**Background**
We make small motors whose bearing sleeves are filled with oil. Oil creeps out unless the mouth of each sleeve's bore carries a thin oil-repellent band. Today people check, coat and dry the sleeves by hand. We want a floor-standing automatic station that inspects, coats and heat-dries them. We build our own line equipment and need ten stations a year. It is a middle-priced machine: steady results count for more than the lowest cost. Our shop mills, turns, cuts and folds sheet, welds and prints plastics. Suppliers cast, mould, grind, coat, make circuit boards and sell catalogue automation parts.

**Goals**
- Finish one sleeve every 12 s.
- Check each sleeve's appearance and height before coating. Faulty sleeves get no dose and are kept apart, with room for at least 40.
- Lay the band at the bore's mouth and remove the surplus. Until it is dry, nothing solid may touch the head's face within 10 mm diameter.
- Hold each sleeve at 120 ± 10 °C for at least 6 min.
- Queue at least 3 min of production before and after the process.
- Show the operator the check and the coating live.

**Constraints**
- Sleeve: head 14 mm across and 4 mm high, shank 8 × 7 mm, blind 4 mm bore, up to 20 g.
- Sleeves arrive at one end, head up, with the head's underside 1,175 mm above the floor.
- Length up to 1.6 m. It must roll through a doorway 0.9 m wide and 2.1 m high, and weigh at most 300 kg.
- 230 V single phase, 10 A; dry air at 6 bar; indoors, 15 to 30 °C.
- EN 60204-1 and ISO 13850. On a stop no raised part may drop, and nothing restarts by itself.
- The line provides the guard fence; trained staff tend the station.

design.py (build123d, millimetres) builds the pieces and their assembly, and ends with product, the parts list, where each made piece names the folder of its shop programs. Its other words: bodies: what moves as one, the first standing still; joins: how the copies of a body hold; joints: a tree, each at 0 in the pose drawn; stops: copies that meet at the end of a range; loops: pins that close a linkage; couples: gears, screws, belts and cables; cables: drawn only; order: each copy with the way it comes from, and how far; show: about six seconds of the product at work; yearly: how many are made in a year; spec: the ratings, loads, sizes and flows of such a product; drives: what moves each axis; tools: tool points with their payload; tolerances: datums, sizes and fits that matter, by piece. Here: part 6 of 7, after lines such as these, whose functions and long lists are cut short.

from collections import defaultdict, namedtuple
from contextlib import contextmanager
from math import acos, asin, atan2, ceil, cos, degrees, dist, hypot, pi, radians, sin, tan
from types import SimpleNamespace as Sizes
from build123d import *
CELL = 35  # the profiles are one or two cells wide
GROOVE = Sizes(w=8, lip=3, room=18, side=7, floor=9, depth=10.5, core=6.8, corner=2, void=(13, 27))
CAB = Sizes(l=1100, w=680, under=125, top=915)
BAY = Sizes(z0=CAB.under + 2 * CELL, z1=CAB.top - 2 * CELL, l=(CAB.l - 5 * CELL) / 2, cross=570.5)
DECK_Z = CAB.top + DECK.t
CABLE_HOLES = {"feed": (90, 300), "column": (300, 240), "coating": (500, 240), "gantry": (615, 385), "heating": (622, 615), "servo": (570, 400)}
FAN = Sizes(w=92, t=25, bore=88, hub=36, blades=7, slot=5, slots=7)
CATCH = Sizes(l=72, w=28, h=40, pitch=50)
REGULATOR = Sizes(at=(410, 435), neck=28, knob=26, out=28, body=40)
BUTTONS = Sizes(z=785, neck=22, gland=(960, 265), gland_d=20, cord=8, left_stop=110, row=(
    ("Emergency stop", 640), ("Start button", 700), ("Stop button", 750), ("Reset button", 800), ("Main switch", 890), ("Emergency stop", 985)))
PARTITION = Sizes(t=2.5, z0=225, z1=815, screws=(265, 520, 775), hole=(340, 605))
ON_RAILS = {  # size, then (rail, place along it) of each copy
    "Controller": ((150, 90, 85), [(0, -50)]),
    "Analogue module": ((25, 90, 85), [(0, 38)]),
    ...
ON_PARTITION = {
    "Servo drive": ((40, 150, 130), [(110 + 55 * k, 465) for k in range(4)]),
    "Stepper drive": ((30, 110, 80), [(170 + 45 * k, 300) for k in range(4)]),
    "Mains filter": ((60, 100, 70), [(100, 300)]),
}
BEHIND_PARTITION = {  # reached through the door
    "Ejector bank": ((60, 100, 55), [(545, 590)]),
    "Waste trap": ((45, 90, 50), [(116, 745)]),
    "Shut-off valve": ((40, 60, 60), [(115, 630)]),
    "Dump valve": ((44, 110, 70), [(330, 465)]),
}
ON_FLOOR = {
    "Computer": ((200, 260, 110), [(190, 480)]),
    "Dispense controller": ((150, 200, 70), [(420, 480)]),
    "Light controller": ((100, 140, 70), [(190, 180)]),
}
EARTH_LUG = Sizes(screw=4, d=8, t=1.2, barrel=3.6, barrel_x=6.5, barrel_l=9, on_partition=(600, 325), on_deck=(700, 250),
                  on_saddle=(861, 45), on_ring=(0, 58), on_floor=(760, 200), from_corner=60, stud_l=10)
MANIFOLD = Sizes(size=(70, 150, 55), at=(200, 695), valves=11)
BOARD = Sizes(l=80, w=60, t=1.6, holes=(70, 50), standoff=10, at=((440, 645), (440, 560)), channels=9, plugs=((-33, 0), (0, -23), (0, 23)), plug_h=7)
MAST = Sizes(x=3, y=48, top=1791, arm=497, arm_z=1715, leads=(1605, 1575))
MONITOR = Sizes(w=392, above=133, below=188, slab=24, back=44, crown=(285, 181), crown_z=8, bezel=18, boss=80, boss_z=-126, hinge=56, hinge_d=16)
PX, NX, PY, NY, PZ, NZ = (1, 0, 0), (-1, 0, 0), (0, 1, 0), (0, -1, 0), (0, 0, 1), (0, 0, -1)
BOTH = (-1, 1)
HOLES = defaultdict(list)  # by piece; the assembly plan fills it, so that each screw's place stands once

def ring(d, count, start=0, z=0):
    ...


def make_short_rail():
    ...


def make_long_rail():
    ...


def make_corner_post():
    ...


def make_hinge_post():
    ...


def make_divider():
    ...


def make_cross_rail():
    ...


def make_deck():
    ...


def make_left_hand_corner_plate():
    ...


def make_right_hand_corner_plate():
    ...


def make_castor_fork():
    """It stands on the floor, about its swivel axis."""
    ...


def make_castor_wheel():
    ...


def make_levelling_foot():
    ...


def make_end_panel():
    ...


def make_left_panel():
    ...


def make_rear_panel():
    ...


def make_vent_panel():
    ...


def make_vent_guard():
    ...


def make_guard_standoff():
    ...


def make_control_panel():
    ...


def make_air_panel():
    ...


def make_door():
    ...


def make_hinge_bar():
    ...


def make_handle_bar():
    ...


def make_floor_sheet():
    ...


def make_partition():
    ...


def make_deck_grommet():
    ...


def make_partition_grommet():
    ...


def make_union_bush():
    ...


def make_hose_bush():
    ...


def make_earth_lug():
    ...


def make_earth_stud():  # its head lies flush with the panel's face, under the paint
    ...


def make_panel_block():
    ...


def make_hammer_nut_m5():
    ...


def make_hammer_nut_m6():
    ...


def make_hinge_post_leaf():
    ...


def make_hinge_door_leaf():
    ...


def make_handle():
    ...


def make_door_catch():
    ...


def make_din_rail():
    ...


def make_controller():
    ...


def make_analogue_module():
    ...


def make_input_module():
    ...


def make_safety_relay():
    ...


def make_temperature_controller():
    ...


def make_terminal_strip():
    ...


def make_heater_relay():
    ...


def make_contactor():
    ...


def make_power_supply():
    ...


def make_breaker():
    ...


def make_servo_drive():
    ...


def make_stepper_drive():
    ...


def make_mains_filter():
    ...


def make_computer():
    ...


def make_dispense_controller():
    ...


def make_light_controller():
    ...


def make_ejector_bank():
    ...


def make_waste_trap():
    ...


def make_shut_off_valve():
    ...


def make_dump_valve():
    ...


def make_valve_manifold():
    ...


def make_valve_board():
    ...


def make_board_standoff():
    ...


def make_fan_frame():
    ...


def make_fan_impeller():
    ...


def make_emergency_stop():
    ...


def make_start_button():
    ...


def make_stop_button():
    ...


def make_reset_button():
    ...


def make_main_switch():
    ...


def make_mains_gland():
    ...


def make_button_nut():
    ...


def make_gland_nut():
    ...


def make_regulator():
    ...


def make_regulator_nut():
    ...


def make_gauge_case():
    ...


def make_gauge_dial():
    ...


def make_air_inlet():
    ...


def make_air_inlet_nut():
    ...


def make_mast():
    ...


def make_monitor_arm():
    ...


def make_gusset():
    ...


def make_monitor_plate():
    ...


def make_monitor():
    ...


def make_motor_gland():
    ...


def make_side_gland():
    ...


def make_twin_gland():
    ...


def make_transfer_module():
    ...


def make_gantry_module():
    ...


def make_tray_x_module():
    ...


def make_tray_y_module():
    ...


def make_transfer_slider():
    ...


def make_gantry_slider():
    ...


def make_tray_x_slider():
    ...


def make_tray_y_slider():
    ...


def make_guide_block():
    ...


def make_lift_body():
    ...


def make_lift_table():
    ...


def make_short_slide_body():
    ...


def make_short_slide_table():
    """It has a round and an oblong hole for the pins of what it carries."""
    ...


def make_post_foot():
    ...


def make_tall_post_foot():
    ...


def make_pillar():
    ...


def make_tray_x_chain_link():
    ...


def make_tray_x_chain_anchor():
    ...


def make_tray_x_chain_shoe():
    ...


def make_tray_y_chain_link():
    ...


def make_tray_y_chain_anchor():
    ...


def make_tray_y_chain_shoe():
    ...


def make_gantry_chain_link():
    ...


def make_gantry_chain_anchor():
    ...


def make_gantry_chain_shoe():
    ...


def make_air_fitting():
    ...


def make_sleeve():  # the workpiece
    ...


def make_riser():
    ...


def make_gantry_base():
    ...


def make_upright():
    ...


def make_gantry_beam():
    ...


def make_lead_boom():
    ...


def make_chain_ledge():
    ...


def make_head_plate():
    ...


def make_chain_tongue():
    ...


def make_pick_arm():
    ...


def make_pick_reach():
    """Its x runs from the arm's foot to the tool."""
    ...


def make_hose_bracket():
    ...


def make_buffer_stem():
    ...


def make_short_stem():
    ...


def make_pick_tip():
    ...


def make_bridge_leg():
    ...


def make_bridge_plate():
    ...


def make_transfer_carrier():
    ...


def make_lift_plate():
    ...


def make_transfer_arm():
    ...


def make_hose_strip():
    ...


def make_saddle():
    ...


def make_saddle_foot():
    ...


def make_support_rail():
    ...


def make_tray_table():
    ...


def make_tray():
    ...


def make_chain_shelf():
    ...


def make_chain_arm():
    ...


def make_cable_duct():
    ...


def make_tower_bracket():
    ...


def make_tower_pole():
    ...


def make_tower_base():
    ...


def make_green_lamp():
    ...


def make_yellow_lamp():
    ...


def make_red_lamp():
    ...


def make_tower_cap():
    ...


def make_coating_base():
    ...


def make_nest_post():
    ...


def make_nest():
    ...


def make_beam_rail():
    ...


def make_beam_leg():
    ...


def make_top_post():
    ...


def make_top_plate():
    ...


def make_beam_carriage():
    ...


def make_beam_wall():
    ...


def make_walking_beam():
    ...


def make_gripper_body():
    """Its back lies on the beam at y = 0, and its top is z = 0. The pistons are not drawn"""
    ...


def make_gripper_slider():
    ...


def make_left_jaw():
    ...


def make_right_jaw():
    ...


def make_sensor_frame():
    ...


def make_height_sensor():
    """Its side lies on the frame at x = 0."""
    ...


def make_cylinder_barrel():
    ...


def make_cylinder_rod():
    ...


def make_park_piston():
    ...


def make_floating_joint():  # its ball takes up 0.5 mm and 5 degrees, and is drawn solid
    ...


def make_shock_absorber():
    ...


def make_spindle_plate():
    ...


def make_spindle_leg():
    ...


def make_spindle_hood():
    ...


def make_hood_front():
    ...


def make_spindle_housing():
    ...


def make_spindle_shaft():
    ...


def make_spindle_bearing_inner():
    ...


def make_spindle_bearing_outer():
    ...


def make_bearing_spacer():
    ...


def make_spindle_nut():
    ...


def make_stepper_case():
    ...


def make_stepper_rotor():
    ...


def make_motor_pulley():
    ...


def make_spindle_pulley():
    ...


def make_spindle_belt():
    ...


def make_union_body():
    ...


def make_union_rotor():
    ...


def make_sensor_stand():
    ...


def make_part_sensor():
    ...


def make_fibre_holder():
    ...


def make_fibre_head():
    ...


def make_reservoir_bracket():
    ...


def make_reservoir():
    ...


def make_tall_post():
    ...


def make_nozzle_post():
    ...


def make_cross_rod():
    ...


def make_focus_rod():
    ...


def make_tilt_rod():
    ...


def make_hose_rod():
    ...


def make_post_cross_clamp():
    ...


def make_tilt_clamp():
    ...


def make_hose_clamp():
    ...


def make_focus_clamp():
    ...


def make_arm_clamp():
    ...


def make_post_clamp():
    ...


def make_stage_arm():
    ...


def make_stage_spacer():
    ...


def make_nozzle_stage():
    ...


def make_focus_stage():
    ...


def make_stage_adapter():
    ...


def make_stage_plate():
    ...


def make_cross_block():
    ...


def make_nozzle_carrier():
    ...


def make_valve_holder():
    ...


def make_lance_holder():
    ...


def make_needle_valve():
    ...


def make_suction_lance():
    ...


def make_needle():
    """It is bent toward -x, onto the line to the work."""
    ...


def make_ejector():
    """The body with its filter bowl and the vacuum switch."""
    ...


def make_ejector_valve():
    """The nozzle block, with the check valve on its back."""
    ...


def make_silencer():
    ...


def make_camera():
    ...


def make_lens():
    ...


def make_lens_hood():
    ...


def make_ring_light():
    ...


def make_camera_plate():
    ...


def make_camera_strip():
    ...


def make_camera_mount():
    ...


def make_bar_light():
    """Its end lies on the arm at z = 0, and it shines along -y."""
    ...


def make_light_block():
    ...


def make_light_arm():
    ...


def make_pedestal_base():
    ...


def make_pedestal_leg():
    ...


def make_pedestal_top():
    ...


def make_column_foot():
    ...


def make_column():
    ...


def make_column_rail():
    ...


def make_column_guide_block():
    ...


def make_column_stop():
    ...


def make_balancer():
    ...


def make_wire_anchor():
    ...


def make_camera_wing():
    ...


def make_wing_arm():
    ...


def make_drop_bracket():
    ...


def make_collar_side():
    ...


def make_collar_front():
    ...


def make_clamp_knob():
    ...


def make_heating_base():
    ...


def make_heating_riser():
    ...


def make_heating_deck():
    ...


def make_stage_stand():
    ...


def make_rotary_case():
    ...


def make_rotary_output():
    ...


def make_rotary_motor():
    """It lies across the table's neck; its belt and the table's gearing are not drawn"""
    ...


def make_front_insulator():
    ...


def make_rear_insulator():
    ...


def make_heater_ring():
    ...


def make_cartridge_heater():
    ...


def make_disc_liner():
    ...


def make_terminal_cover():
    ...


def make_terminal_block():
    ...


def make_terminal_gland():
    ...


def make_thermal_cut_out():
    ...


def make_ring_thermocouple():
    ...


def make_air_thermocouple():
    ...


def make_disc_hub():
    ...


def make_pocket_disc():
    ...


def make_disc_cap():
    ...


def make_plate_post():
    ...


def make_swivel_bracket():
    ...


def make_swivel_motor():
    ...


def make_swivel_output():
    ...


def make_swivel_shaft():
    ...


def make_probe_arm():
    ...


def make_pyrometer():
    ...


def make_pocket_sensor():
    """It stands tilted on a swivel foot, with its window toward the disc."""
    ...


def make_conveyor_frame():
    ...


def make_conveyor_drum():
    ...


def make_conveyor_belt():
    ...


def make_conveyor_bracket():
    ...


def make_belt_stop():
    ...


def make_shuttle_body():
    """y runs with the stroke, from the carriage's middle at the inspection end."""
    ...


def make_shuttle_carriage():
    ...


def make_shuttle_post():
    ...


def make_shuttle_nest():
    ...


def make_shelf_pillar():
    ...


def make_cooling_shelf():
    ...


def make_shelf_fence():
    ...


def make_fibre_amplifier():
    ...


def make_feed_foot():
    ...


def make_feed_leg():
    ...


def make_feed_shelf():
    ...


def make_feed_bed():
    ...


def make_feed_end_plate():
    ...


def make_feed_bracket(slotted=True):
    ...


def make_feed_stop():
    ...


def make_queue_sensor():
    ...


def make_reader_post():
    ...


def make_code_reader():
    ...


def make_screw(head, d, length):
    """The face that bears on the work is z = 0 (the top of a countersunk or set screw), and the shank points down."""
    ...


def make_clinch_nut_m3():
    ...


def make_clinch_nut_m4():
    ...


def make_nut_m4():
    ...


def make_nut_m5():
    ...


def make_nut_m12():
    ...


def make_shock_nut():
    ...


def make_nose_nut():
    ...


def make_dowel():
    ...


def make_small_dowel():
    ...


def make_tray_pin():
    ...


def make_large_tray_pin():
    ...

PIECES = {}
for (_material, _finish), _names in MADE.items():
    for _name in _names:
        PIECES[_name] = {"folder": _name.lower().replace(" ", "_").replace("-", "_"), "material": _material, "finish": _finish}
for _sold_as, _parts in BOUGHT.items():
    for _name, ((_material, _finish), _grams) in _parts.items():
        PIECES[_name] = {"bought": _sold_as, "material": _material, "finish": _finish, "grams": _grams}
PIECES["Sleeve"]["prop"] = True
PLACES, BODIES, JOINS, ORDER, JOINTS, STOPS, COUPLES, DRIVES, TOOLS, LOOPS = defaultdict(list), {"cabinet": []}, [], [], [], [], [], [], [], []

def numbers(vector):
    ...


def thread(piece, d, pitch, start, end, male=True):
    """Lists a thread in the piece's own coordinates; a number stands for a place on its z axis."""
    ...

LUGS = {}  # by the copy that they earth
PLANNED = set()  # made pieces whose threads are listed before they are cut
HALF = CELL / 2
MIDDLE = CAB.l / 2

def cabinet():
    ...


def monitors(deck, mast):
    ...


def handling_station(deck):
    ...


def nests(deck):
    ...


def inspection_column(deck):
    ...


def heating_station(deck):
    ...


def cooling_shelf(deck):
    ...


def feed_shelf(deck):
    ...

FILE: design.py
def station():
    deck, mast = cabinet()
    for build in (heating_station, nests, handling_station, inspection_column, cooling_shelf, feed_shelf):
        build(deck)
    monitors(deck, mast)
    for piece, entry in PIECES.items():
        for hole in HOLES[piece]:
            if hole.kind == "tap" and ("bought" in entry or piece in PLANNED):
                thread(piece, hole.d, hole.pitch, hole.at, hole.at - hole.way * hole.depth, male=False)


station()


def placed(piece, part):
    return [place * part for place in PLACES[piece]]


if __name__ == "__main__":
    assembly = Compound(children=[
        *placed("Short rail", make_short_rail()),  # Short rail
        *placed("Long rail", make_long_rail()),  # Long rail
        *placed("Hinge post", make_hinge_post()),  # Hinge post
        *placed("Corner post", make_corner_post()),  # Corner post
        *placed("Divider", make_divider()),  # Divider
        *placed("Hammer nut M6", make_hammer_nut_m6()),  # Hammer nut M6
        *placed("Left-hand corner plate", make_left_hand_corner_plate()),  # Left-hand corner plate
        *placed("Countersunk screw M8x100", make_screw("countersunk", 8, 100)),  # Countersunk screw M8x100
        *placed("Countersunk screw M6x16", make_screw("countersunk", 6, 16)),  # Countersunk screw M6x16
        *placed("Castor fork", make_castor_fork()),  # Castor fork
        *placed("Castor wheel", make_castor_wheel()),  # Castor wheel
        *placed("Cap screw M6x10", make_screw("cap", 6, 10)),  # Cap screw M6x10
        *placed("Levelling foot", make_levelling_foot()),  # Levelling foot
        *placed("Nut M12", make_nut_m12()),  # Nut M12
        *placed("Right-hand corner plate", make_right_hand_corner_plate()),  # Right-hand corner plate
        *placed("Cap screw M8x80", make_screw("cap", 8, 80)),  # Cap screw M8x80
        *placed("Hammer nut M5", make_hammer_nut_m5()),  # Hammer nut M5
        *placed("Floor sheet", make_floor_sheet()),  # Floor sheet
        *placed("Button screw M5x10", make_screw("button", 5, 10)),  # Button screw M5x10
        *placed("Earth lug", make_earth_lug()),  # Earth lug
        *placed("Clinch nut M4", make_clinch_nut_m4()),  # Clinch nut M4
        *placed("Button screw M4x6", make_screw("button", 4, 6)),  # Button screw M4x6
        *placed("Computer", make_computer()),  # Computer
        *placed("Dispense controller", make_dispense_controller()),  # Dispense controller
        *placed("Light controller", make_light_controller()),  # Light controller
        *placed("Panel block", make_panel_block()),  # Panel block
        *placed("Cross rail", make_cross_rail()),  # Cross rail
        *placed("Cap screw M8x40", make_screw("cap", 8, 40)),  # Cap screw M8x40
        *placed("Partition", make_partition()),  # Partition
        *placed("Partition grommet", make_partition_grommet()),  # Partition grommet
        *placed("DIN rail", make_din_rail()),  # DIN rail
        *placed("Safety relay", make_safety_relay()),  # Safety relay
        *placed("Input module", make_input_module()),  # Input module
        *placed("Analogue module", make_analogue_module()),  # Analogue module
        *placed("Controller", make_controller()),  # Controller
        *placed("Temperature controller", make_temperature_controller()),  # Temperature controller
        *placed("Terminal strip", make_terminal_strip()),  # Terminal strip
        *placed("Heater relay", make_heater_relay()),  # Heater relay
        *placed("Contactor", make_contactor()),  # Contactor
        *placed("Power supply", make_power_supply()),  # Power supply
        *placed("Breaker", make_breaker()),  # Breaker
        *placed("Servo drive", make_servo_drive()),  # Servo drive
        *placed("Button screw M4x8", make_screw("button", 4, 8)),  # Button screw M4x8
        *placed("Stepper drive", make_stepper_drive()),  # Stepper drive
        *placed("Mains filter", make_mains_filter()),  # Mains filter
        *placed("Valve manifold", make_valve_manifold()),  # Valve manifold
        *placed("Ejector bank", make_ejector_bank()),  # Ejector bank
        *placed("Waste trap", make_waste_trap()),  # Waste trap
        *placed("Shut-off valve", make_shut_off_valve()),  # Shut-off valve
        *placed("Dump valve", make_dump_valve()),  # Dump valve
        *placed("Clinch nut M3", make_clinch_nut_m3()),  # Clinch nut M3
        *placed("Board standoff", make_board_standoff()),  # Board standoff
        *placed("Valve board", make_valve_board()),  # Valve board

        *placed("Button screw M3x6", make_screw("button", 3, 6)),  # Button screw M3x6
        *placed("Door catch", make_door_catch()),  # Door catch
        *placed("Cap screw M5x35", make_screw("cap", 5, 35)),  # Cap screw M5x35
        *placed("Door", make_door()),  # Door
        *placed("Earth stud", make_earth_stud()),  # Earth stud
        *placed("Nut M4", make_nut_m4()),  # Nut M4
        *placed("Hinge bar", make_hinge_bar()),  # Hinge bar
        *placed("Handle bar", make_handle_bar()),  # Handle bar
        *placed("Hinge post leaf", make_hinge_post_leaf()),  # Hinge post leaf
        *placed("Hinge door leaf", make_hinge_door_leaf()),  # Hinge door leaf
        *placed("Countersunk screw M5x16", make_screw("countersunk", 5, 16)),  # Countersunk screw M5x16
        *placed("Handle", make_handle()),  # Handle
        *placed("Cap screw M5x16", make_screw("cap", 5, 16)),  # Cap screw M5x16
        *placed("Countersunk screw M5x14", make_screw("countersunk", 5, 14)),  # Countersunk screw M5x14
        *placed("Deck", make_deck()),  # Deck
        *placed("Deck grommet", make_deck_grommet()),  # Deck grommet
        *placed("Mast", make_mast()),  # Mast
        *placed("Cap screw M8x30", make_screw("cap", 8, 30)),  # Cap screw M8x30
        *placed("Cap screw M8x100", make_screw("cap", 8, 100)),  # Cap screw M8x100
        *placed("Air panel", make_air_panel()),  # Air panel
        *placed("Regulator", make_regulator()),  # Regulator
        *placed("Regulator nut", make_regulator_nut()),  # Regulator nut
        *placed("Gauge case", make_gauge_case()),  # Gauge case
        *placed("Gauge dial", make_gauge_dial()),  # Gauge dial
        *placed("Button screw M3x5", make_screw("button", 3, 5)),  # Button screw M3x5
        *placed("Air inlet", make_air_inlet()),  # Air inlet
        *placed("Air inlet nut", make_air_inlet_nut()),  # Air inlet nut
        *placed("Vent panel", make_vent_panel()),  # Vent panel
        *placed("Guard standoff", make_guard_standoff()),  # Guard standoff
        *placed("Vent guard", make_vent_guard()),  # Vent guard
        *placed("End panel", make_end_panel()),  # End panel
        *placed("Control panel", make_control_panel()),  # Control panel
        *placed("Fan frame", make_fan_frame()),  # Fan frame
        *placed("Fan impeller", make_fan_impeller()),  # Fan impeller
        *placed("Button screw M4x10", make_screw("button", 4, 10)),  # Button screw M4x10
        *placed("Emergency stop", make_emergency_stop()),  # Emergency stop
        *placed("Button nut", make_button_nut()),  # Button nut
        *placed("Start button", make_start_button()),  # Start button
        *placed("Stop button", make_stop_button()),  # Stop button
        *placed("Reset button", make_reset_button()),  # Reset button
        *placed("Main switch", make_main_switch()),  # Main switch
        *placed("Mains gland", make_mains_gland()),  # Mains gland
        *placed("Gland nut", make_gland_nut()),  # Gland nut
        *placed("Rear panel", make_rear_panel()),  # Rear panel
        *placed("Left panel", make_left_panel()),  # Left panel
        *placed("Heating base", make_heating_base()),  # Heating base
        *placed("Cap screw M6x20", make_screw("cap", 6, 20)),  # Cap screw M6x20
        *placed("Post foot", make_post_foot()),  # Post foot
        *placed("Plate post", make_plate_post()),  # Plate post
        *placed("Cap screw M4x14", make_screw("cap", 4, 14)),  # Cap screw M4x14
        *placed("Heating riser", make_heating_riser()),  # Heating riser
        *placed("Heating deck", make_heating_deck()),  # Heating deck
        *placed("Stage stand", make_stage_stand()),  # Stage stand
        *placed("Cap screw M5x20", make_screw("cap", 5, 20)),  # Cap screw M5x20
        *placed("Cap screw M6x45", make_screw("cap", 6, 45)),  # Cap screw M6x45
        *placed("Swivel bracket", make_swivel_bracket()),  # Swivel bracket
        *placed("Swivel motor", make_swivel_motor()),  # Swivel motor
        *placed("Swivel output", make_swivel_output()),  # Swivel output
        *placed("Cap screw M3x14", make_screw("cap", 3, 14)),  # Cap screw M3x14
        *placed("Set screw M5x6", make_screw("set", 5, 6)),  # Set screw M5x6
        *placed("Swivel shaft", make_swivel_shaft()),  # Swivel shaft
        *placed("Set screw M4x6", make_screw("set", 4, 6)),  # Set screw M4x6
        *placed("Probe arm", make_probe_arm()),  # Probe arm
        *placed("Air thermocouple", make_air_thermocouple()),  # Air thermocouple
        *placed("Pyrometer", make_pyrometer()),  # Pyrometer
        *placed("Rotary case", make_rotary_case()),  # Rotary case
        *placed("Rotary output", make_rotary_output()),  # Rotary output
        *placed("Rotary motor", make_rotary_motor()),  # Rotary motor
        *placed("Cap screw M5x50", make_screw("cap", 5, 50)),  # Cap screw M5x50
        *placed("Pillar", make_pillar()),  # Pillar
        *placed("Heater ring", make_heater_ring()),  # Heater ring
        *placed("Disc liner", make_disc_liner()),  # Disc liner
        *placed("Cartridge heater", make_cartridge_heater()),  # Cartridge heater
        *placed("Set screw M3x5", make_screw("set", 3, 5)),  # Set screw M3x5
        *placed("Thermal cut-out", make_thermal_cut_out()),  # Thermal cut-out
        *placed("Ring thermocouple", make_ring_thermocouple()),  # Ring thermocouple
        *placed("Rear insulator", make_rear_insulator()),  # Rear insulator
        *placed("Cap screw M4x12", make_screw("cap", 4, 12)),  # Cap screw M4x12
        *placed("Terminal block", make_terminal_block()),  # Terminal block
        *placed("Cap screw M3x20", make_screw("cap", 3, 20)),  # Cap screw M3x20
        *placed("Terminal cover", make_terminal_cover()),  # Terminal cover
        *placed("Terminal gland", make_terminal_gland()),  # Terminal gland
        *placed("Cap screw M3x40", make_screw("cap", 3, 40)),  # Cap screw M3x40
        *placed("Cap screw M5x14", make_screw("cap", 5, 14)),  # Cap screw M5x14
        *placed("Pocket disc", make_pocket_disc()),  # Pocket disc
        *placed("Disc hub", make_disc_hub()),  # Disc hub
        *placed("Dowel", make_dowel()),  # Dowel
        *placed("Small dowel", make_small_dowel()),  # Small dowel
        *placed("Disc cap", make_disc_cap()),  # Disc cap
        *placed("Cap screw M4x65", make_screw("cap", 4, 65)),  # Cap screw M4x65
        *placed("Sleeve", make_sleeve()),  # Sleeve
        *placed("Front insulator", make_front_insulator()),  # Front insulator
        *placed("Shuttle body", make_shuttle_body()),  # Shuttle body
        *placed("Shuttle carriage", make_shuttle_carriage()),  # Shuttle carriage
        *placed("Shuttle post", make_shuttle_post()),  # Shuttle post
        *placed("Shuttle nest", make_shuttle_nest()),  # Shuttle nest
        *placed("Nest post", make_nest_post()),  # Nest post
        *placed("Nest", make_nest()),  # Nest
        *placed("Fibre holder", make_fibre_holder()),  # Fibre holder
        *placed("Fibre head", make_fibre_head()),  # Fibre head
        *placed("Riser", make_riser()),  # Riser
        *placed("Gantry base", make_gantry_base()),  # Gantry base
        *placed("Support rail", make_support_rail()),  # Support rail
        *placed("Guide block", make_guide_block()),  # Guide block
        *placed("Cap screw M4x16", make_screw("cap", 4, 16)),  # Cap screw M4x16
        *placed("Upright", make_upright()),  # Upright
        *placed("Cap screw M6x25", make_screw("cap", 6, 25)),  # Cap screw M6x25
        *placed("Bridge leg", make_bridge_leg()),  # Bridge leg
        *placed("Cap screw M5x25", make_screw("cap", 5, 25)),  # Cap screw M5x25
        *placed("Cap screw M6x90", make_screw("cap", 6, 90)),  # Cap screw M6x90
        *placed("Cable duct", make_cable_duct()),  # Cable duct
        *placed("Ejector", make_ejector()),  # Ejector
        *placed("Ejector valve", make_ejector_valve()),  # Ejector valve
        *placed("Button screw M5x25", make_screw("button", 5, 25)),  # Button screw M5x25
        *placed("Silencer", make_silencer()),  # Silencer
        *placed("Tower bracket", make_tower_bracket()),  # Tower bracket
        *placed("Tower pole", make_tower_pole()),  # Tower pole
        *placed("Tower base", make_tower_base()),  # Tower base
        *placed("Green lamp", make_green_lamp()),  # Green lamp
        *placed("Yellow lamp", make_yellow_lamp()),  # Yellow lamp
        *placed("Red lamp", make_red_lamp()),  # Red lamp
        *placed("Tower cap", make_tower_cap()),  # Tower cap
        *placed("Button screw M6x20", make_screw("button", 6, 20)),  # Button screw M6x20
        *placed("Coating base", make_coating_base()),  # Coating base
        *placed("Beam rail", make_beam_rail()),  # Beam rail
        *placed("Beam leg", make_beam_leg()),  # Beam leg
        *placed("Cylinder barrel", make_cylinder_barrel()),  # Cylinder barrel
        *placed("Cylinder rod", make_cylinder_rod()),  # Cylinder rod
        *placed("Park piston", make_park_piston()),  # Park piston
        *placed("Nose nut", make_nose_nut()),  # Nose nut
        *placed("Reservoir bracket", make_reservoir_bracket()),  # Reservoir bracket
        *placed("Cap screw M4x20", make_screw("cap", 4, 20)),  # Cap screw M4x20
        *placed("Reservoir", make_reservoir()),  # Reservoir
        *placed("Sensor stand", make_sensor_stand()),  # Sensor stand
        *placed("Part sensor", make_part_sensor()),  # Part sensor
        *placed("Cap screw M3x16", make_screw("cap", 3, 16)),  # Cap screw M3x16
        *placed("Union bush", make_union_bush()),  # Union bush
        *placed("Spindle leg", make_spindle_leg()),  # Spindle leg
        *placed("Spindle plate", make_spindle_plate()),  # Spindle plate
        *placed("Spindle housing", make_spindle_housing()),  # Spindle housing
        *placed("Spindle bearing inner", make_spindle_bearing_inner()),  # Spindle bearing inner
        *placed("Spindle bearing outer", make_spindle_bearing_outer()),  # Spindle bearing outer
        *placed("Bearing spacer", make_bearing_spacer()),  # Bearing spacer
        *placed("Spindle shaft", make_spindle_shaft()),  # Spindle shaft
        *placed("Spindle nut", make_spindle_nut()),  # Spindle nut
        *placed("Stepper case", make_stepper_case()),  # Stepper case
        *placed("Stepper rotor", make_stepper_rotor()),  # Stepper rotor
        *placed("Cap screw M3x12", make_screw("cap", 3, 12)),  # Cap screw M3x12
        *placed("Spindle pulley", make_spindle_pulley()),  # Spindle pulley
        *placed("Motor pulley", make_motor_pulley()),  # Motor pulley
        *placed("Spindle belt", make_spindle_belt()),  # Spindle belt
        *placed("Union body", make_union_body()),  # Union body
        *placed("Union rotor", make_union_rotor()),  # Union rotor
        *placed("Cap screw M5x60", make_screw("cap", 5, 60)),  # Cap screw M5x60
        *placed("Spindle hood", make_spindle_hood()),  # Spindle hood
        *placed("Hood front", make_hood_front()),  # Hood front
        *placed("Nut M5", make_nut_m5()),  # Nut M5
        *placed("Floating joint", make_floating_joint()),  # Floating joint
        *placed("Beam carriage", make_beam_carriage()),  # Beam carriage
        *placed("Beam wall", make_beam_wall()),  # Beam wall
        *placed("Short slide body", make_short_slide_body()),  # Short slide body
        *placed("Short slide table", make_short_slide_table()),  # Short slide table
        *placed("Shock absorber", make_shock_absorber()),  # Shock absorber
        *placed("Shock nut", make_shock_nut()),  # Shock nut
        *placed("Walking beam", make_walking_beam()),  # Walking beam
        *placed("Cap screw M4x10", make_screw("cap", 4, 10)),  # Cap screw M4x10
        *placed("Gripper body", make_gripper_body()),  # Gripper body
        *placed("Gripper slider", make_gripper_slider()),  # Gripper slider
        *placed("Cap screw M3x25", make_screw("cap", 3, 25)),  # Cap screw M3x25
        *placed("Left jaw", make_left_jaw()),  # Left jaw
        *placed("Cap screw M3x8", make_screw("cap", 3, 8)),  # Cap screw M3x8
        *placed("Right jaw", make_right_jaw()),  # Right jaw
        *placed("Top post", make_top_post()),  # Top post
        *placed("Top plate", make_top_plate()),  # Top plate
        *placed("Sensor frame", make_sensor_frame()),  # Sensor frame
        *placed("Height sensor", make_height_sensor()),  # Height sensor
        *placed("Cap screw M4x35", make_screw("cap", 4, 35)),  # Cap screw M4x35
        *placed("Cap screw M5x45", make_screw("cap", 5, 45)),  # Cap screw M5x45
        *placed("Tall post foot", make_tall_post_foot()),  # Tall post foot
        *placed("Tall post", make_tall_post()),  # Tall post
        *placed("Nozzle post", make_nozzle_post()),  # Nozzle post
        *placed("Arm clamp", make_arm_clamp()),  # Arm clamp
        *placed("Cap screw M5x30", make_screw("cap", 5, 30)),  # Cap screw M5x30
        *placed("Stage arm", make_stage_arm()),  # Stage arm
        *placed("Stage spacer", make_stage_spacer()),  # Stage spacer
        *placed("Nozzle stage", make_nozzle_stage()),  # Nozzle stage
        *placed("Stage adapter", make_stage_adapter()),  # Stage adapter
        *placed("Stage plate", make_stage_plate()),  # Stage plate
        *placed("Nozzle carrier", make_nozzle_carrier()),  # Nozzle carrier
        *placed("Cross block", make_cross_block()),  # Cross block
        *placed("Tilt rod", make_tilt_rod()),  # Tilt rod
        *placed("Valve holder", make_valve_holder()),  # Valve holder
        *placed("Needle valve", make_needle_valve()),  # Needle valve
        *placed("Needle", make_needle()),  # Needle
        *placed("Lance holder", make_lance_holder()),  # Lance holder
        *placed("Suction lance", make_suction_lance()),  # Suction lance
        *placed("Air fitting", make_air_fitting()),  # Air fitting
        *placed("Set screw M6x10", make_screw("set", 6, 10)),  # Set screw M6x10
        *placed("Hose clamp", make_hose_clamp()),  # Hose clamp
        *placed("Hose rod", make_hose_rod()),  # Hose rod
        *placed("Post clamp", make_post_clamp()),  # Post clamp
        *placed("Post cross clamp", make_post_cross_clamp()),  # Post cross clamp
        *placed("Cross rod", make_cross_rod()),  # Cross rod
        *placed("Tilt clamp", make_tilt_clamp()),  # Tilt clamp
        *placed("Focus rod", make_focus_rod()),  # Focus rod
        *placed("Focus clamp", make_focus_clamp()),  # Focus clamp
        *placed("Camera strip", make_camera_strip()),  # Camera strip
        *placed("Countersunk screw M4x12", make_screw("countersunk", 4, 12)),  # Countersunk screw M4x12
        *placed("Camera", make_camera()),  # Camera
        *placed("Cap screw M3x6", make_screw("cap", 3, 6)),  # Cap screw M3x6
        *placed("Lens", make_lens()),  # Lens
        *placed("Lens hood", make_lens_hood()),  # Lens hood
        *placed("Tray X module", make_tray_x_module()),  # Tray X module
        *placed("Tray X slider", make_tray_x_slider()),  # Tray X slider
        *placed("Side gland", make_side_gland()),  # Side gland
        *placed("Saddle foot", make_saddle_foot()),  # Saddle foot
        *placed("Cap screw M3x30", make_screw("cap", 3, 30)),  # Cap screw M3x30
        *placed("Saddle", make_saddle()),  # Saddle
        *placed("Chain arm", make_chain_arm()),  # Chain arm
        *placed("Tray Y module", make_tray_y_module()),  # Tray Y module
        *placed("Tray Y slider", make_tray_y_slider()),  # Tray Y slider
        *placed("Twin gland", make_twin_gland()),  # Twin gland
        *placed("Tray table", make_tray_table()),  # Tray table
        *placed("Countersunk screw M4x14", make_screw("countersunk", 4, 14)),  # Countersunk screw M4x14
        *placed("Tray Y chain anchor", make_tray_y_chain_anchor()),  # Tray Y chain anchor
        *placed("Button screw M3x8", make_screw("button", 3, 8)),  # Button screw M3x8
        *placed("Tray Y chain shoe", make_tray_y_chain_shoe()),  # Tray Y chain shoe
        *placed("Countersunk screw M3x12", make_screw("countersunk", 3, 12)),  # Countersunk screw M3x12
        *placed("Tray Y chain link", make_tray_y_chain_link()),  # Tray Y chain link
        *placed("Tray", make_tray()),  # Tray
        *placed("Tray pin", make_tray_pin()),  # Tray pin
        *placed("Large tray pin", make_large_tray_pin()),  # Large tray pin
        *placed("Chain shelf", make_chain_shelf()),  # Chain shelf
        *placed("Tray X chain anchor", make_tray_x_chain_anchor()),  # Tray X chain anchor
        *placed("Tray X chain shoe", make_tray_x_chain_shoe()),  # Tray X chain shoe
        *placed("Tray X chain link", make_tray_x_chain_link()),  # Tray X chain link
        *placed("Bridge plate", make_bridge_plate()),  # Bridge plate
        *placed("Transfer module", make_transfer_module()),  # Transfer module
        *placed("Transfer slider", make_transfer_slider()),  # Transfer slider
        *placed("Motor gland", make_motor_gland()),  # Motor gland
        *placed("Transfer carrier", make_transfer_carrier()),  # Transfer carrier
        *placed("Lift plate", make_lift_plate()),  # Lift plate
        *placed("Hose strip", make_hose_strip()),  # Hose strip
        *placed("Lift body", make_lift_body()),  # Lift body
        *placed("Lift table", make_lift_table()),  # Lift table
        *placed("Transfer arm", make_transfer_arm()),  # Transfer arm
        *placed("Buffer stem", make_buffer_stem()),  # Buffer stem
        *placed("Pick tip", make_pick_tip()),  # Pick tip
        *placed("Cap screw M4x30", make_screw("cap", 4, 30)),  # Cap screw M4x30
        *placed("Gantry beam", make_gantry_beam()),  # Gantry beam
        *placed("Chain ledge", make_chain_ledge()),  # Chain ledge
        *placed("Lead boom", make_lead_boom()),  # Lead boom
        *placed("Gantry chain anchor", make_gantry_chain_anchor()),  # Gantry chain anchor
        *placed("Gantry module", make_gantry_module()),  # Gantry module
        *placed("Gantry slider", make_gantry_slider()),  # Gantry slider
        *placed("Head plate", make_head_plate()),  # Head plate
        *placed("Chain tongue", make_chain_tongue()),  # Chain tongue
        *placed("Pick reach", make_pick_reach()),  # Pick reach
        *placed("Pick arm", make_pick_arm()),  # Pick arm
        *placed("Short stem", make_short_stem()),  # Short stem
        *placed("Hose bracket", make_hose_bracket()),  # Hose bracket
        *placed("Hose bush", make_hose_bush()),  # Hose bush
        *placed("Gantry chain shoe", make_gantry_chain_shoe()),  # Gantry chain shoe
        *placed("Gantry chain link", make_gantry_chain_link()),  # Gantry chain link
        *placed("Pedestal base", make_pedestal_base()),  # Pedestal base
        *placed("Pedestal leg", make_pedestal_leg()),  # Pedestal leg
        *placed("Pedestal top", make_pedestal_top()),  # Pedestal top
        *placed("Column foot", make_column_foot()),  # Column foot
        *placed("Column", make_column()),  # Column
        *placed("Column rail", make_column_rail()),  # Column rail
        *placed("Column guide block", make_column_guide_block()),  # Column guide block
        *placed("Cap screw M4x25", make_screw("cap", 4, 25)),  # Cap screw M4x25
        *placed("Column stop", make_column_stop()),  # Column stop
        *placed("Balancer", make_balancer()),  # Balancer
        *placed("Camera wing", make_camera_wing()),  # Camera wing
        *placed("Wire anchor", make_wire_anchor()),  # Wire anchor
        *placed("Collar front", make_collar_front()),  # Collar front
        *placed("Collar side", make_collar_side()),  # Collar side
        *placed("Countersunk screw M4x16", make_screw("countersunk", 4, 16)),  # Countersunk screw M4x16
        *placed("Clamp knob", make_clamp_knob()),  # Clamp knob
        *placed("Light block", make_light_block()),  # Light block
        *placed("Light arm", make_light_arm()),  # Light arm
        *placed("Bar light", make_bar_light()),  # Bar light
        *placed("Button screw M4x12", make_screw("button", 4, 12)),  # Button screw M4x12
        *placed("Wing arm", make_wing_arm()),  # Wing arm
        *placed("Drop bracket", make_drop_bracket()),  # Drop bracket
        *placed("Button screw M5x16", make_screw("button", 5, 16)),  # Button screw M5x16
        *placed("Camera mount", make_camera_mount()),  # Camera mount
        *placed("Focus stage", make_focus_stage()),  # Focus stage
        *placed("Camera plate", make_camera_plate()),  # Camera plate
        *placed("Ring light", make_ring_light()),  # Ring light
        *placed("Shelf pillar", make_shelf_pillar()),  # Shelf pillar
        *placed("Cooling shelf", make_cooling_shelf()),  # Cooling shelf
        *placed("Conveyor frame", make_conveyor_frame()),  # Conveyor frame
        *placed("Conveyor belt", make_conveyor_belt()),  # Conveyor belt
        *placed("Conveyor drum", make_conveyor_drum()),  # Conveyor drum
        *placed("Conveyor bracket", make_conveyor_bracket()),  # Conveyor bracket
        *placed("Cap screw M5x12", make_screw("cap", 5, 12)),  # Cap screw M5x12
        *placed("Belt stop", make_belt_stop()),  # Belt stop
        *placed("Cap screw M3x10", make_screw("cap", 3, 10)),  # Cap screw M3x10
        *placed("Shelf fence", make_shelf_fence()),  # Shelf fence
        *placed("Fibre amplifier", make_fibre_amplifier()),  # Fibre amplifier
        *placed("Pocket sensor", make_pocket_sensor()),  # Pocket sensor
        *placed("Feed foot", make_feed_foot()),  # Feed foot
        *placed("Feed leg", make_feed_leg()),  # Feed leg
        *placed("Feed shelf", make_feed_shelf()),  # Feed shelf
        *placed("Feed end plate", make_feed_end_plate()),  # Feed end plate
        *placed("Feed bed", make_feed_bed()),  # Feed bed
        *placed("Feed bracket", make_feed_bracket()),  # Feed bracket
        *placed("Feed stop", make_feed_stop()),  # Feed stop
        *placed("Queue sensor", make_queue_sensor()),  # Queue sensor
        *placed("Reader post", make_reader_post()),  # Reader post
        *placed("Code reader", make_code_reader()),  # Code reader
        *placed("Monitor arm", make_monitor_arm()),  # Monitor arm
        *placed("Monitor plate", make_monitor_plate()),  # Monitor plate
        *placed("Cap screw M6x12", make_screw("cap", 6, 12)),  # Cap screw M6x12
        *placed("Monitor", make_monitor()),  # Monitor
        *placed("Button screw M4x16", make_screw("button", 4, 16)),  # Button screw M4x16
        *placed("Gusset", make_gusset()),  # Gusset
        *placed("Cap screw M6x16", make_screw("cap", 6, 16)),  # Cap screw M6x16
    ])

# ======================================================================================== cables and air lines
# Supply rails
#   230 V, 10 A: cord with earth > main switch > breaker > filter. It feeds the 24 V supply, the computer and the contactors.
#     The earth goes to the terminal strip, and from there to studs on the partition, the floor, all six panels, the door, the deck,
#     the saddle, the tray table and both heater rings. Grey cables are sheathed, with two cores or more.
#   230 V behind two contactors in series: four servo drives (0.9 A, 3.3 A peak) and two heater relays (0.9 A each, through the
#     thermal cut-out under the ring's terminal cover).
#   24 V, 10 A from the power supply, through fuse terminals: controller and its modules, safety relay, temperature and light
#     controllers, fans. Through the safety relay: four stepper drives (1.7 A, 0.5 mm2), two valve boards (18 coils, 0.8 A),
#     two belt motors (0.3 A each), the dump valve (0.2 A), the ejector bank and the dispense controller.
#   Air, 5 bar: inlet > lockable shut-off valve > regulator, with its gauge > dump valve > manifold and dispense controller.
#     A branch at the dump valve's inlet feeds the ejector bank and the manifold's two latching valves, which keep their air on a stop.
# Stop circuit
#   Three stop buttons and the door contact lie in series in both channels of the safety relay. It drops both contactors, takes
#     away the servo drives' torque enable, and lets the dump valve vent. The axis valves go to their closed centre, and the check valve
#     on each air slide shuts in its air, so that no lift drops; a lift that is up is also held by its end lock. The relay closes again
#     only when the reset button is pressed and let go, and only if the mirror contacts of the contactors and the dump valve have opened.
#     It reports to the controller, which clears its outputs and waits for Start. The latching valves stay as they are, so that jaws and
#     pick tips hold their sleeves.
# Loads
#   Tray X, tray Y, transfer and gantry motors: a servo drive each. All four lie level and have no brake. One 9 mm hybrid cable (4 x 0.5 mm2,
#     a screened encoder pair, 4 x 0.14 mm2) enters the motor housing of each module that stands still, for the motor and both travel switches.
#     Tray Y rides on tray X, and has the same cores in two 5.5 mm leads rated for chains at 7.5 diameters: one for the motor (4 x 0.5 mm2,
#     300 V), and a screened one for the encoder and the switches (3 x 2 x 0.14 mm2). They lie loose in the X chain, tied at both its ends.
#   Spindle, swivel arm and the two discs: a stepper drive each; each disc's home sensor goes to the input module. Cartridge heaters: a heater
#     relay for each ring, which a temperature controller switches by the ring's thermocouple; both report to the controller by RS-485.
#     Monitors, cameras and code reader: computer, with power and signal in one lead. Lamps: light controller.
#     Height sensor, pyrometer (4-20 mA) and the thermocouple for the air over the discs: analogue module.
#     55 of the 64 inputs: 18 reed, 8 travel and 4 vacuum switches, 3 home and 4 part sensors, 8 drive alarms, 4 servo ready, 3 from the
#     computer, Start, Stop and the safety relay. 33 of the 40 outputs: 18 coils, 4 for the ejector bank, 2 belts, 3 lamps, dose, 4 servo on, 1 camera trigger.
#   Manifold: 5/3 valves for the three lifts, the walking cylinder and the shuttle; 5/2 valves for the two nozzle slides; 3/2 valves for the
#     park piston and the spindle's ejector on the camera post; latching 3/2 valves for the three grippers and the transfer's ejector on the bridge.
#     Ejector bank: the gantry's tip, and through the waste trap the suction lance.
#     Dispense controller: pressure on the reservoir, and the air that opens the needle valve.
# Plugs, ties and the push-in fittings on bought units are not drawn
CABLES, LANES = [], defaultdict(int)
LEAD, TUBE, EARTH = "#505050 plastic", "#9aa4b0 plastic", "green plastic"
UNDER_DECK, ON_DECK, LOOM = CAB.top - 40, DECK_Z + 35, MIDDLE + 175


def cable(d, finish, *route):
    """The route lists corners, which get a radius; a name changes the body, and a list holds ready points."""
    body, corners, through = "cabinet", [], []
    for item in route:
        if isinstance(item, str):
            body = item
        elif isinstance(item, list):
            corners += [(on, Vector(at), Vector(way)) for on, at, way in item]
        else:
            corners.append((body, Vector(item), None))
    for k, (on, at, way) in enumerate(corners):
        legs = [b[1] - a[1] for a, b in zip(corners[max(k - 1, 0):], corners[max(k, 1):k + 2])]
        if way or len(legs) == 1:
            through.append([on, numbers(at), numbers(way or legs[0].normalized())])
            continue
        half_turn = radians(legs[0].get_angle(legs[1])) / 2
        reach = min(max(3.5 * d * tan(half_turn), d), *(0.49 * leg.length for leg in legs))
        through += [[on, numbers(at + leg.normalized() * side * reach), numbers(leg.normalized())] for side, leg in zip(BOTH, legs)]
    CABLES.append({"d": d, "finish": finish, "through": through})


def on(piece, at, k=0):
    return (PLACES[piece][k] * Pos(at)).position


def port(piece, at, way, k=0, out=30):
    """A point on a piece, and the first corner of what leaves it."""
    return on(piece, at, k), on(piece, Vector(at) + Vector(way) * out, k)


def lug(host, out=30):
    return [(LUGS[host].at * Pos(EARTH_LUG.barrel_x, 0, EARTH_LUG.barrel_l + z)).position for z in (0, out)]


def lane(hole):
    """The next free place in a hole that several cables share."""
    LANES[hole] += 1
    return Vector(ring((12 if hole == "servo" else 5.8) * (LANES[hole] - 0.7) ** 0.5, 1, 137.5 * LANES[hole])[0])


def terminal(piece, k=0, side=1):
    """From a unit's terminal out to the loom in front of the partition, or up from a unit on the floor."""
    (w, h, depth), _ = {**ON_RAILS, **ON_PARTITION, **ON_FLOOR}[piece]
    LANES[piece, k, side] += 1
    across = ((LANES[piece, k, side] % 3) - 1) * min(w / 4, 15) if piece in ON_RAILS else 0
    at = on(piece, (across, side * (h - 15) / 2, depth - 15) if piece in ON_RAILS else (0, side * h / 4, depth - 6), k)
    LANES["loom"] += 1
    return at, Vector(at.X, at.Y, at.Z + 60 + LANES["loom"]) if piece in ON_FLOOR else Vector(LOOM + LANES["loom"] % 12 * 5, at.Y, at.Z)


def valve(k):
    at = on("Valve manifold", (0, (k - (MANIFOLD.valves - 1) / 2) * MANIFOLD.size[1] / (MANIFOLD.valves + 0.5), MANIFOLD.size[2]))
    return at, at - Vector(80 - 7 * k, 0, 0)


def air_lines(k):
    """Where the lines of an air slide or cylinder start: two tubes at its valve, and the lead of its reed switches."""
    return (TUBE, valve(k)), (TUBE, valve(k)), (LEAD, terminal("Controller"))


def bank(column, row=0):
    """A port of the ejector bank: vacuum in the middle row, air and lead in the lower one."""
    (w, h, depth), _ = BEHIND_PARTITION["Ejector bank"]
    return port("Ejector bank", (column * w / 3, row * h / 3, depth), PZ, out=35 + 7 * column)


def trap(side):
    (w, h, depth), _ = BEHIND_PARTITION["Waste trap"]
    return port("Waste trap", (side * w / 2, 3 * h / 8, depth / 2), (side, 0, 0), out=20)


def air_port(piece, side, y=0, out=25):
    """A port in the side of the shut-off or the dump valve."""
    (w, _, depth), _ = BEHIND_PARTITION[piece]
    return port(piece, (side * w / 2, y, depth / 4), (side, 0, 0), out=out)


def through_partition():
    """From the right bay to the left one."""
    y, z, _ = lane("partition")
    return [Vector(x, PARTITION.hole[0] + y, PARTITION.hole[1] + z) for x in (LOOM, MIDDLE - 90)]


def up(start, hole, z=ON_DECK):
    """From a terminal or a valve up through the deck."""
    x, y, _ = Vector(CABLE_HOLES[hole]) + lane(hole)
    level = UNDER_DECK - LANES[hole] % 4 * 7
    return *start, (start[1].X, start[1].Y, level), (x, y, level), (x, y, z)


def in_chain(c, across=0, outward=0):
    """Ready points along a cable chain, from its anchor to its shoe; outward: from the links' middle toward the outside of the loop."""
    links = [(f"{c.name.lower()} {k + 1}", place, (c.pitch / 2, across, -outward), PX) for k, place in enumerate(PLACES[f"{c.name} link"])]
    anchor, shoe = (PLACES[f"{c.name} {end}"][0] for end in ("anchor", "shoe"))
    points = [(c.on, anchor, (-4, across, -outward), PX), *links, (c.axis, shoe, (-4, across, outward), NX)]
    return [(body, (place * Pos(at)).position, (place * Pos(way)).position - place.position) for body, place, at, way in points]

def cabinet_wiring():
    switch = [port("Main switch", (side * 5, 0, -60), NZ, out=40) for side in BOTH]
    x, z = BUTTONS.gland
    cable(BUTTONS.cord, "black rubber", (x, CAB.w + 160, 4), (x, CAB.w + 70, 4), (x, CAB.w + 70, z), (x, CAB.w - 104, z), *switch[0][::-1])
    cable(6, LEAD, *switch[1], *terminal("Breaker")[::-1])
    cable(3, EARTH, (x, CAB.w - 40, z), (x, CAB.w - 130, z), *terminal("Terminal strip", side=-1)[::-1])
    for host, out in (("Partition-1", LOOM - MIDDLE - 40), ("Deck-1", 85), ("Vent panel-1", 90), ("End panel-1", 90), ("Floor sheet-1", 60)):
        cable(3, EARTH, *lug(host, out), *terminal("Terminal strip", side=-1)[::-1])
    start = lug("Control panel-1", 90)
    cable(3, EARTH, *start, (LOOM, start[1].Y, start[1].Z), *terminal("Terminal strip", side=-1)[::-1])
    for host, body in (("Air panel-1", "cabinet"), ("Rear panel-1", "cabinet"), ("Left panel-1", "cabinet"), ("Door-1", "door")):
        start = lug(host)
        slack = Vector(start[1].X + 25, min(max(start[1].Y, 110), CAB.w - 60), start[1].Z + 130)
        cable(3, EARTH, body, *start, "cabinet", slack, *through_partition()[::-1], *terminal("Terminal strip", side=-1)[::-1])
    mains = [(("Breaker", 0, -1), ("Mains filter", 0, -1)), (("Mains filter",), ("Power supply", 0, -1)), (("Mains filter",), ("Contactor",)), (("Contactor", 0, -1), ("Contactor", 1))]
    mains += [(("Contactor", 1, -1), (piece, k)) for piece in ("Servo drive", "Heater relay") for k in range(len(PLACES[piece]))]
    control = [(("Power supply",), ("Terminal strip", 0, -1)), (("Safety relay",), ("Input module",))]
    control += [(("Safety relay", 0, -1), (piece, k)) for piece in ("Contactor", "Servo drive") for k in range(len(PLACES[piece]))]
    control += [(("Controller",), unit) for unit in (("Analogue module",), ("Input module",), ("Temperature controller", 0), ("Temperature controller", 1))]
    control += [(("Terminal strip",), unit) for unit in (("Controller",), ("Safety relay",), ("Temperature controller", 0), ("Temperature controller", 1))]
    control += [(("Temperature controller", k, -1), ("Heater relay", k)) for k in range(2)]
    control += [(("Safety relay", 0, -1), ("Stepper drive", k)) for k in range(len(PLACES["Stepper drive"]))]
    control += [(("Controller", 0, -1), (piece, k)) for piece in ("Servo drive", "Stepper drive") for k in range(len(PLACES[piece]))]
    for d, finish, pairs in ((5, LEAD, mains), (4, LEAD, control)):
        for a, b in pairs:
            cable(d, finish, *terminal(*a), *terminal(*b)[::-1])
    for piece, k, unit in (("Emergency stop", 0, "Safety relay"), ("Emergency stop", 1, "Safety relay"), ("Reset button", 0, "Safety relay"),
                           ("Start button", 0, "Controller"), ("Stop button", 0, "Controller")):
        start = port(piece, (0, 0, -45), NZ, k, 25)
        cable(4, LEAD, *start, start[1] + Vector(0, -25, 40), (LOOM, start[1].Y - 50, start[1].Z + 40), *terminal(unit)[::-1])
    for k in range(2):
        cable(4, LEAD, *port("Fan frame", (FAN.w / 2, 0, FAN.t / 2), PX, k), *terminal("Terminal strip", side=-1)[::-1])
    boards = [[port("Valve board", (x, y, BOARD.t + BOARD.plug_h), PZ, k, 33) for x, y in BOARD.plugs] for k in range(len(BOARD.at))]
    left_bay = [("Mains filter", 5, terminal("Computer")), ("Terminal strip", 4, terminal("Light controller")), ("Safety relay", 4, terminal("Dispense controller")),
                ("Controller", 5, terminal("Computer", side=-1)), ("Controller", 4, terminal("Dispense controller")), ("Controller", 5, bank(1, -1)),
                ("Safety relay", 4, bank(0, -1)), ("Safety relay", 5, port("Dump valve", (10, 25, BEHIND_PARTITION["Dump valve"][0][2]), PZ)),
                ("Safety relay", 4, port("Emergency stop", (0, 0, -45), NZ, 2)), ("Safety relay", 4, port("Door catch", (CATCH.l / 2, CATCH.w, CATCH.h / 2), PY))]
    left_bay += [line for board in boards for line in (("Safety relay", 4, board[0]), ("Controller", 5, board[1]))]
    for unit, d, end in left_bay:
        cable(d, LEAD, *terminal(unit), *through_partition(), *end[::-1])
    for k, board in enumerate(boards):
        cable(5, LEAD, *board[2], *port("Valve manifold", (-MANIFOLD.size[0] / 2, -20 * k, 15), NX, out=45)[::-1])
    inlet, outlet = (port("Regulator", (side * REGULATOR.body / 2, 0, -REGULATOR.body), (side, 0, 0), out=23) for side in BOTH)
    clear = MIDDLE - 70  # in front of the units on the partition
    start, (shut_in, shut_out) = port("Air inlet", (0, 0, -22), NZ, out=70), (air_port("Shut-off valve", side, -20, 22) for side in (1, -1))
    cable(6, TUBE, *start, (clear, shut_in[1].Y, BAY.cross - 40), shut_in[1] - Vector(0, 0, 60), *shut_in[::-1])
    cable(6, TUBE, *shut_out, shut_out[1] - Vector(0, 0, 60), (clear, shut_out[1].Y, BAY.cross - 70), inlet[1] + Vector(0, 60, 0), *inlet[::-1])
    end = air_port("Dump valve", 1, -30)
    cable(6, TUBE, *outlet, (outlet[1].X, end[1].Y, end[1].Z), *end[::-1])
    cable(4, TUBE, *port("Regulator", (0, 8, -REGULATOR.body - 10), NZ), *port("Gauge case", (0, 0, -22), NZ, out=58)[::-1])
    # From the dump valve's outlet (-1), or from a branch at its inlet (1), which keeps its air on a stop
    users = ((-1, -10, 6, port("Valve manifold", (-MANIFOLD.size[0] / 2, -50, 15), NX, out=35)), (-1, -40, 4, terminal("Dispense controller", side=-1)),
             (1, -10, 6, port("Valve manifold", (-MANIFOLD.size[0] / 2, 55, 15), NX, out=35)), (1, 10, 6, bank(-1, -1)))
    for side, y, d, end in users:
        start, x = air_port("Dump valve", side, y), clear + max(y, 0)
        cable(d, TUBE, *start, (x, start[1].Y, start[1].Z), (x, start[1].Y, end[1].Z), *end[::-1])
    cable(4, TUBE, *trap(-1), trap(-1)[1] - Vector(110, 0, 0), *bank(1)[::-1])
    for k, z in enumerate(MAST.leads):  # their plugs pass the deck's grommet, and the leads are laid into the mast's rear groove from outside
        x, y, face, low = MAST.x + 3 * HALF + 3 - 6 * k, MAST.y + CELL - GROOVE.depth / 2, MAST.y + CELL, ON_DECK + 6 * k
        socket = port("Monitor", (70 * k, MONITOR.crown_z - MONITOR.crown[1] / 2 - 1, 20), NY, k, 40)
        out = [(x, face + 14, z), (MAST.x + 3 * CELL, face + 4, z), (socket[1].X - 60, face + 4, z), socket[1]] if k else [(socket[0].X, socket[0].Y, z - 10)]
        cable(5, LEAD, *up(terminal("Computer"), "feed", low), (x + 5, CABLE_HOLES["feed"][1], low), (x, face + 20, low), (x, y, low + 50), (x, y, z - 40), *out, socket[0])
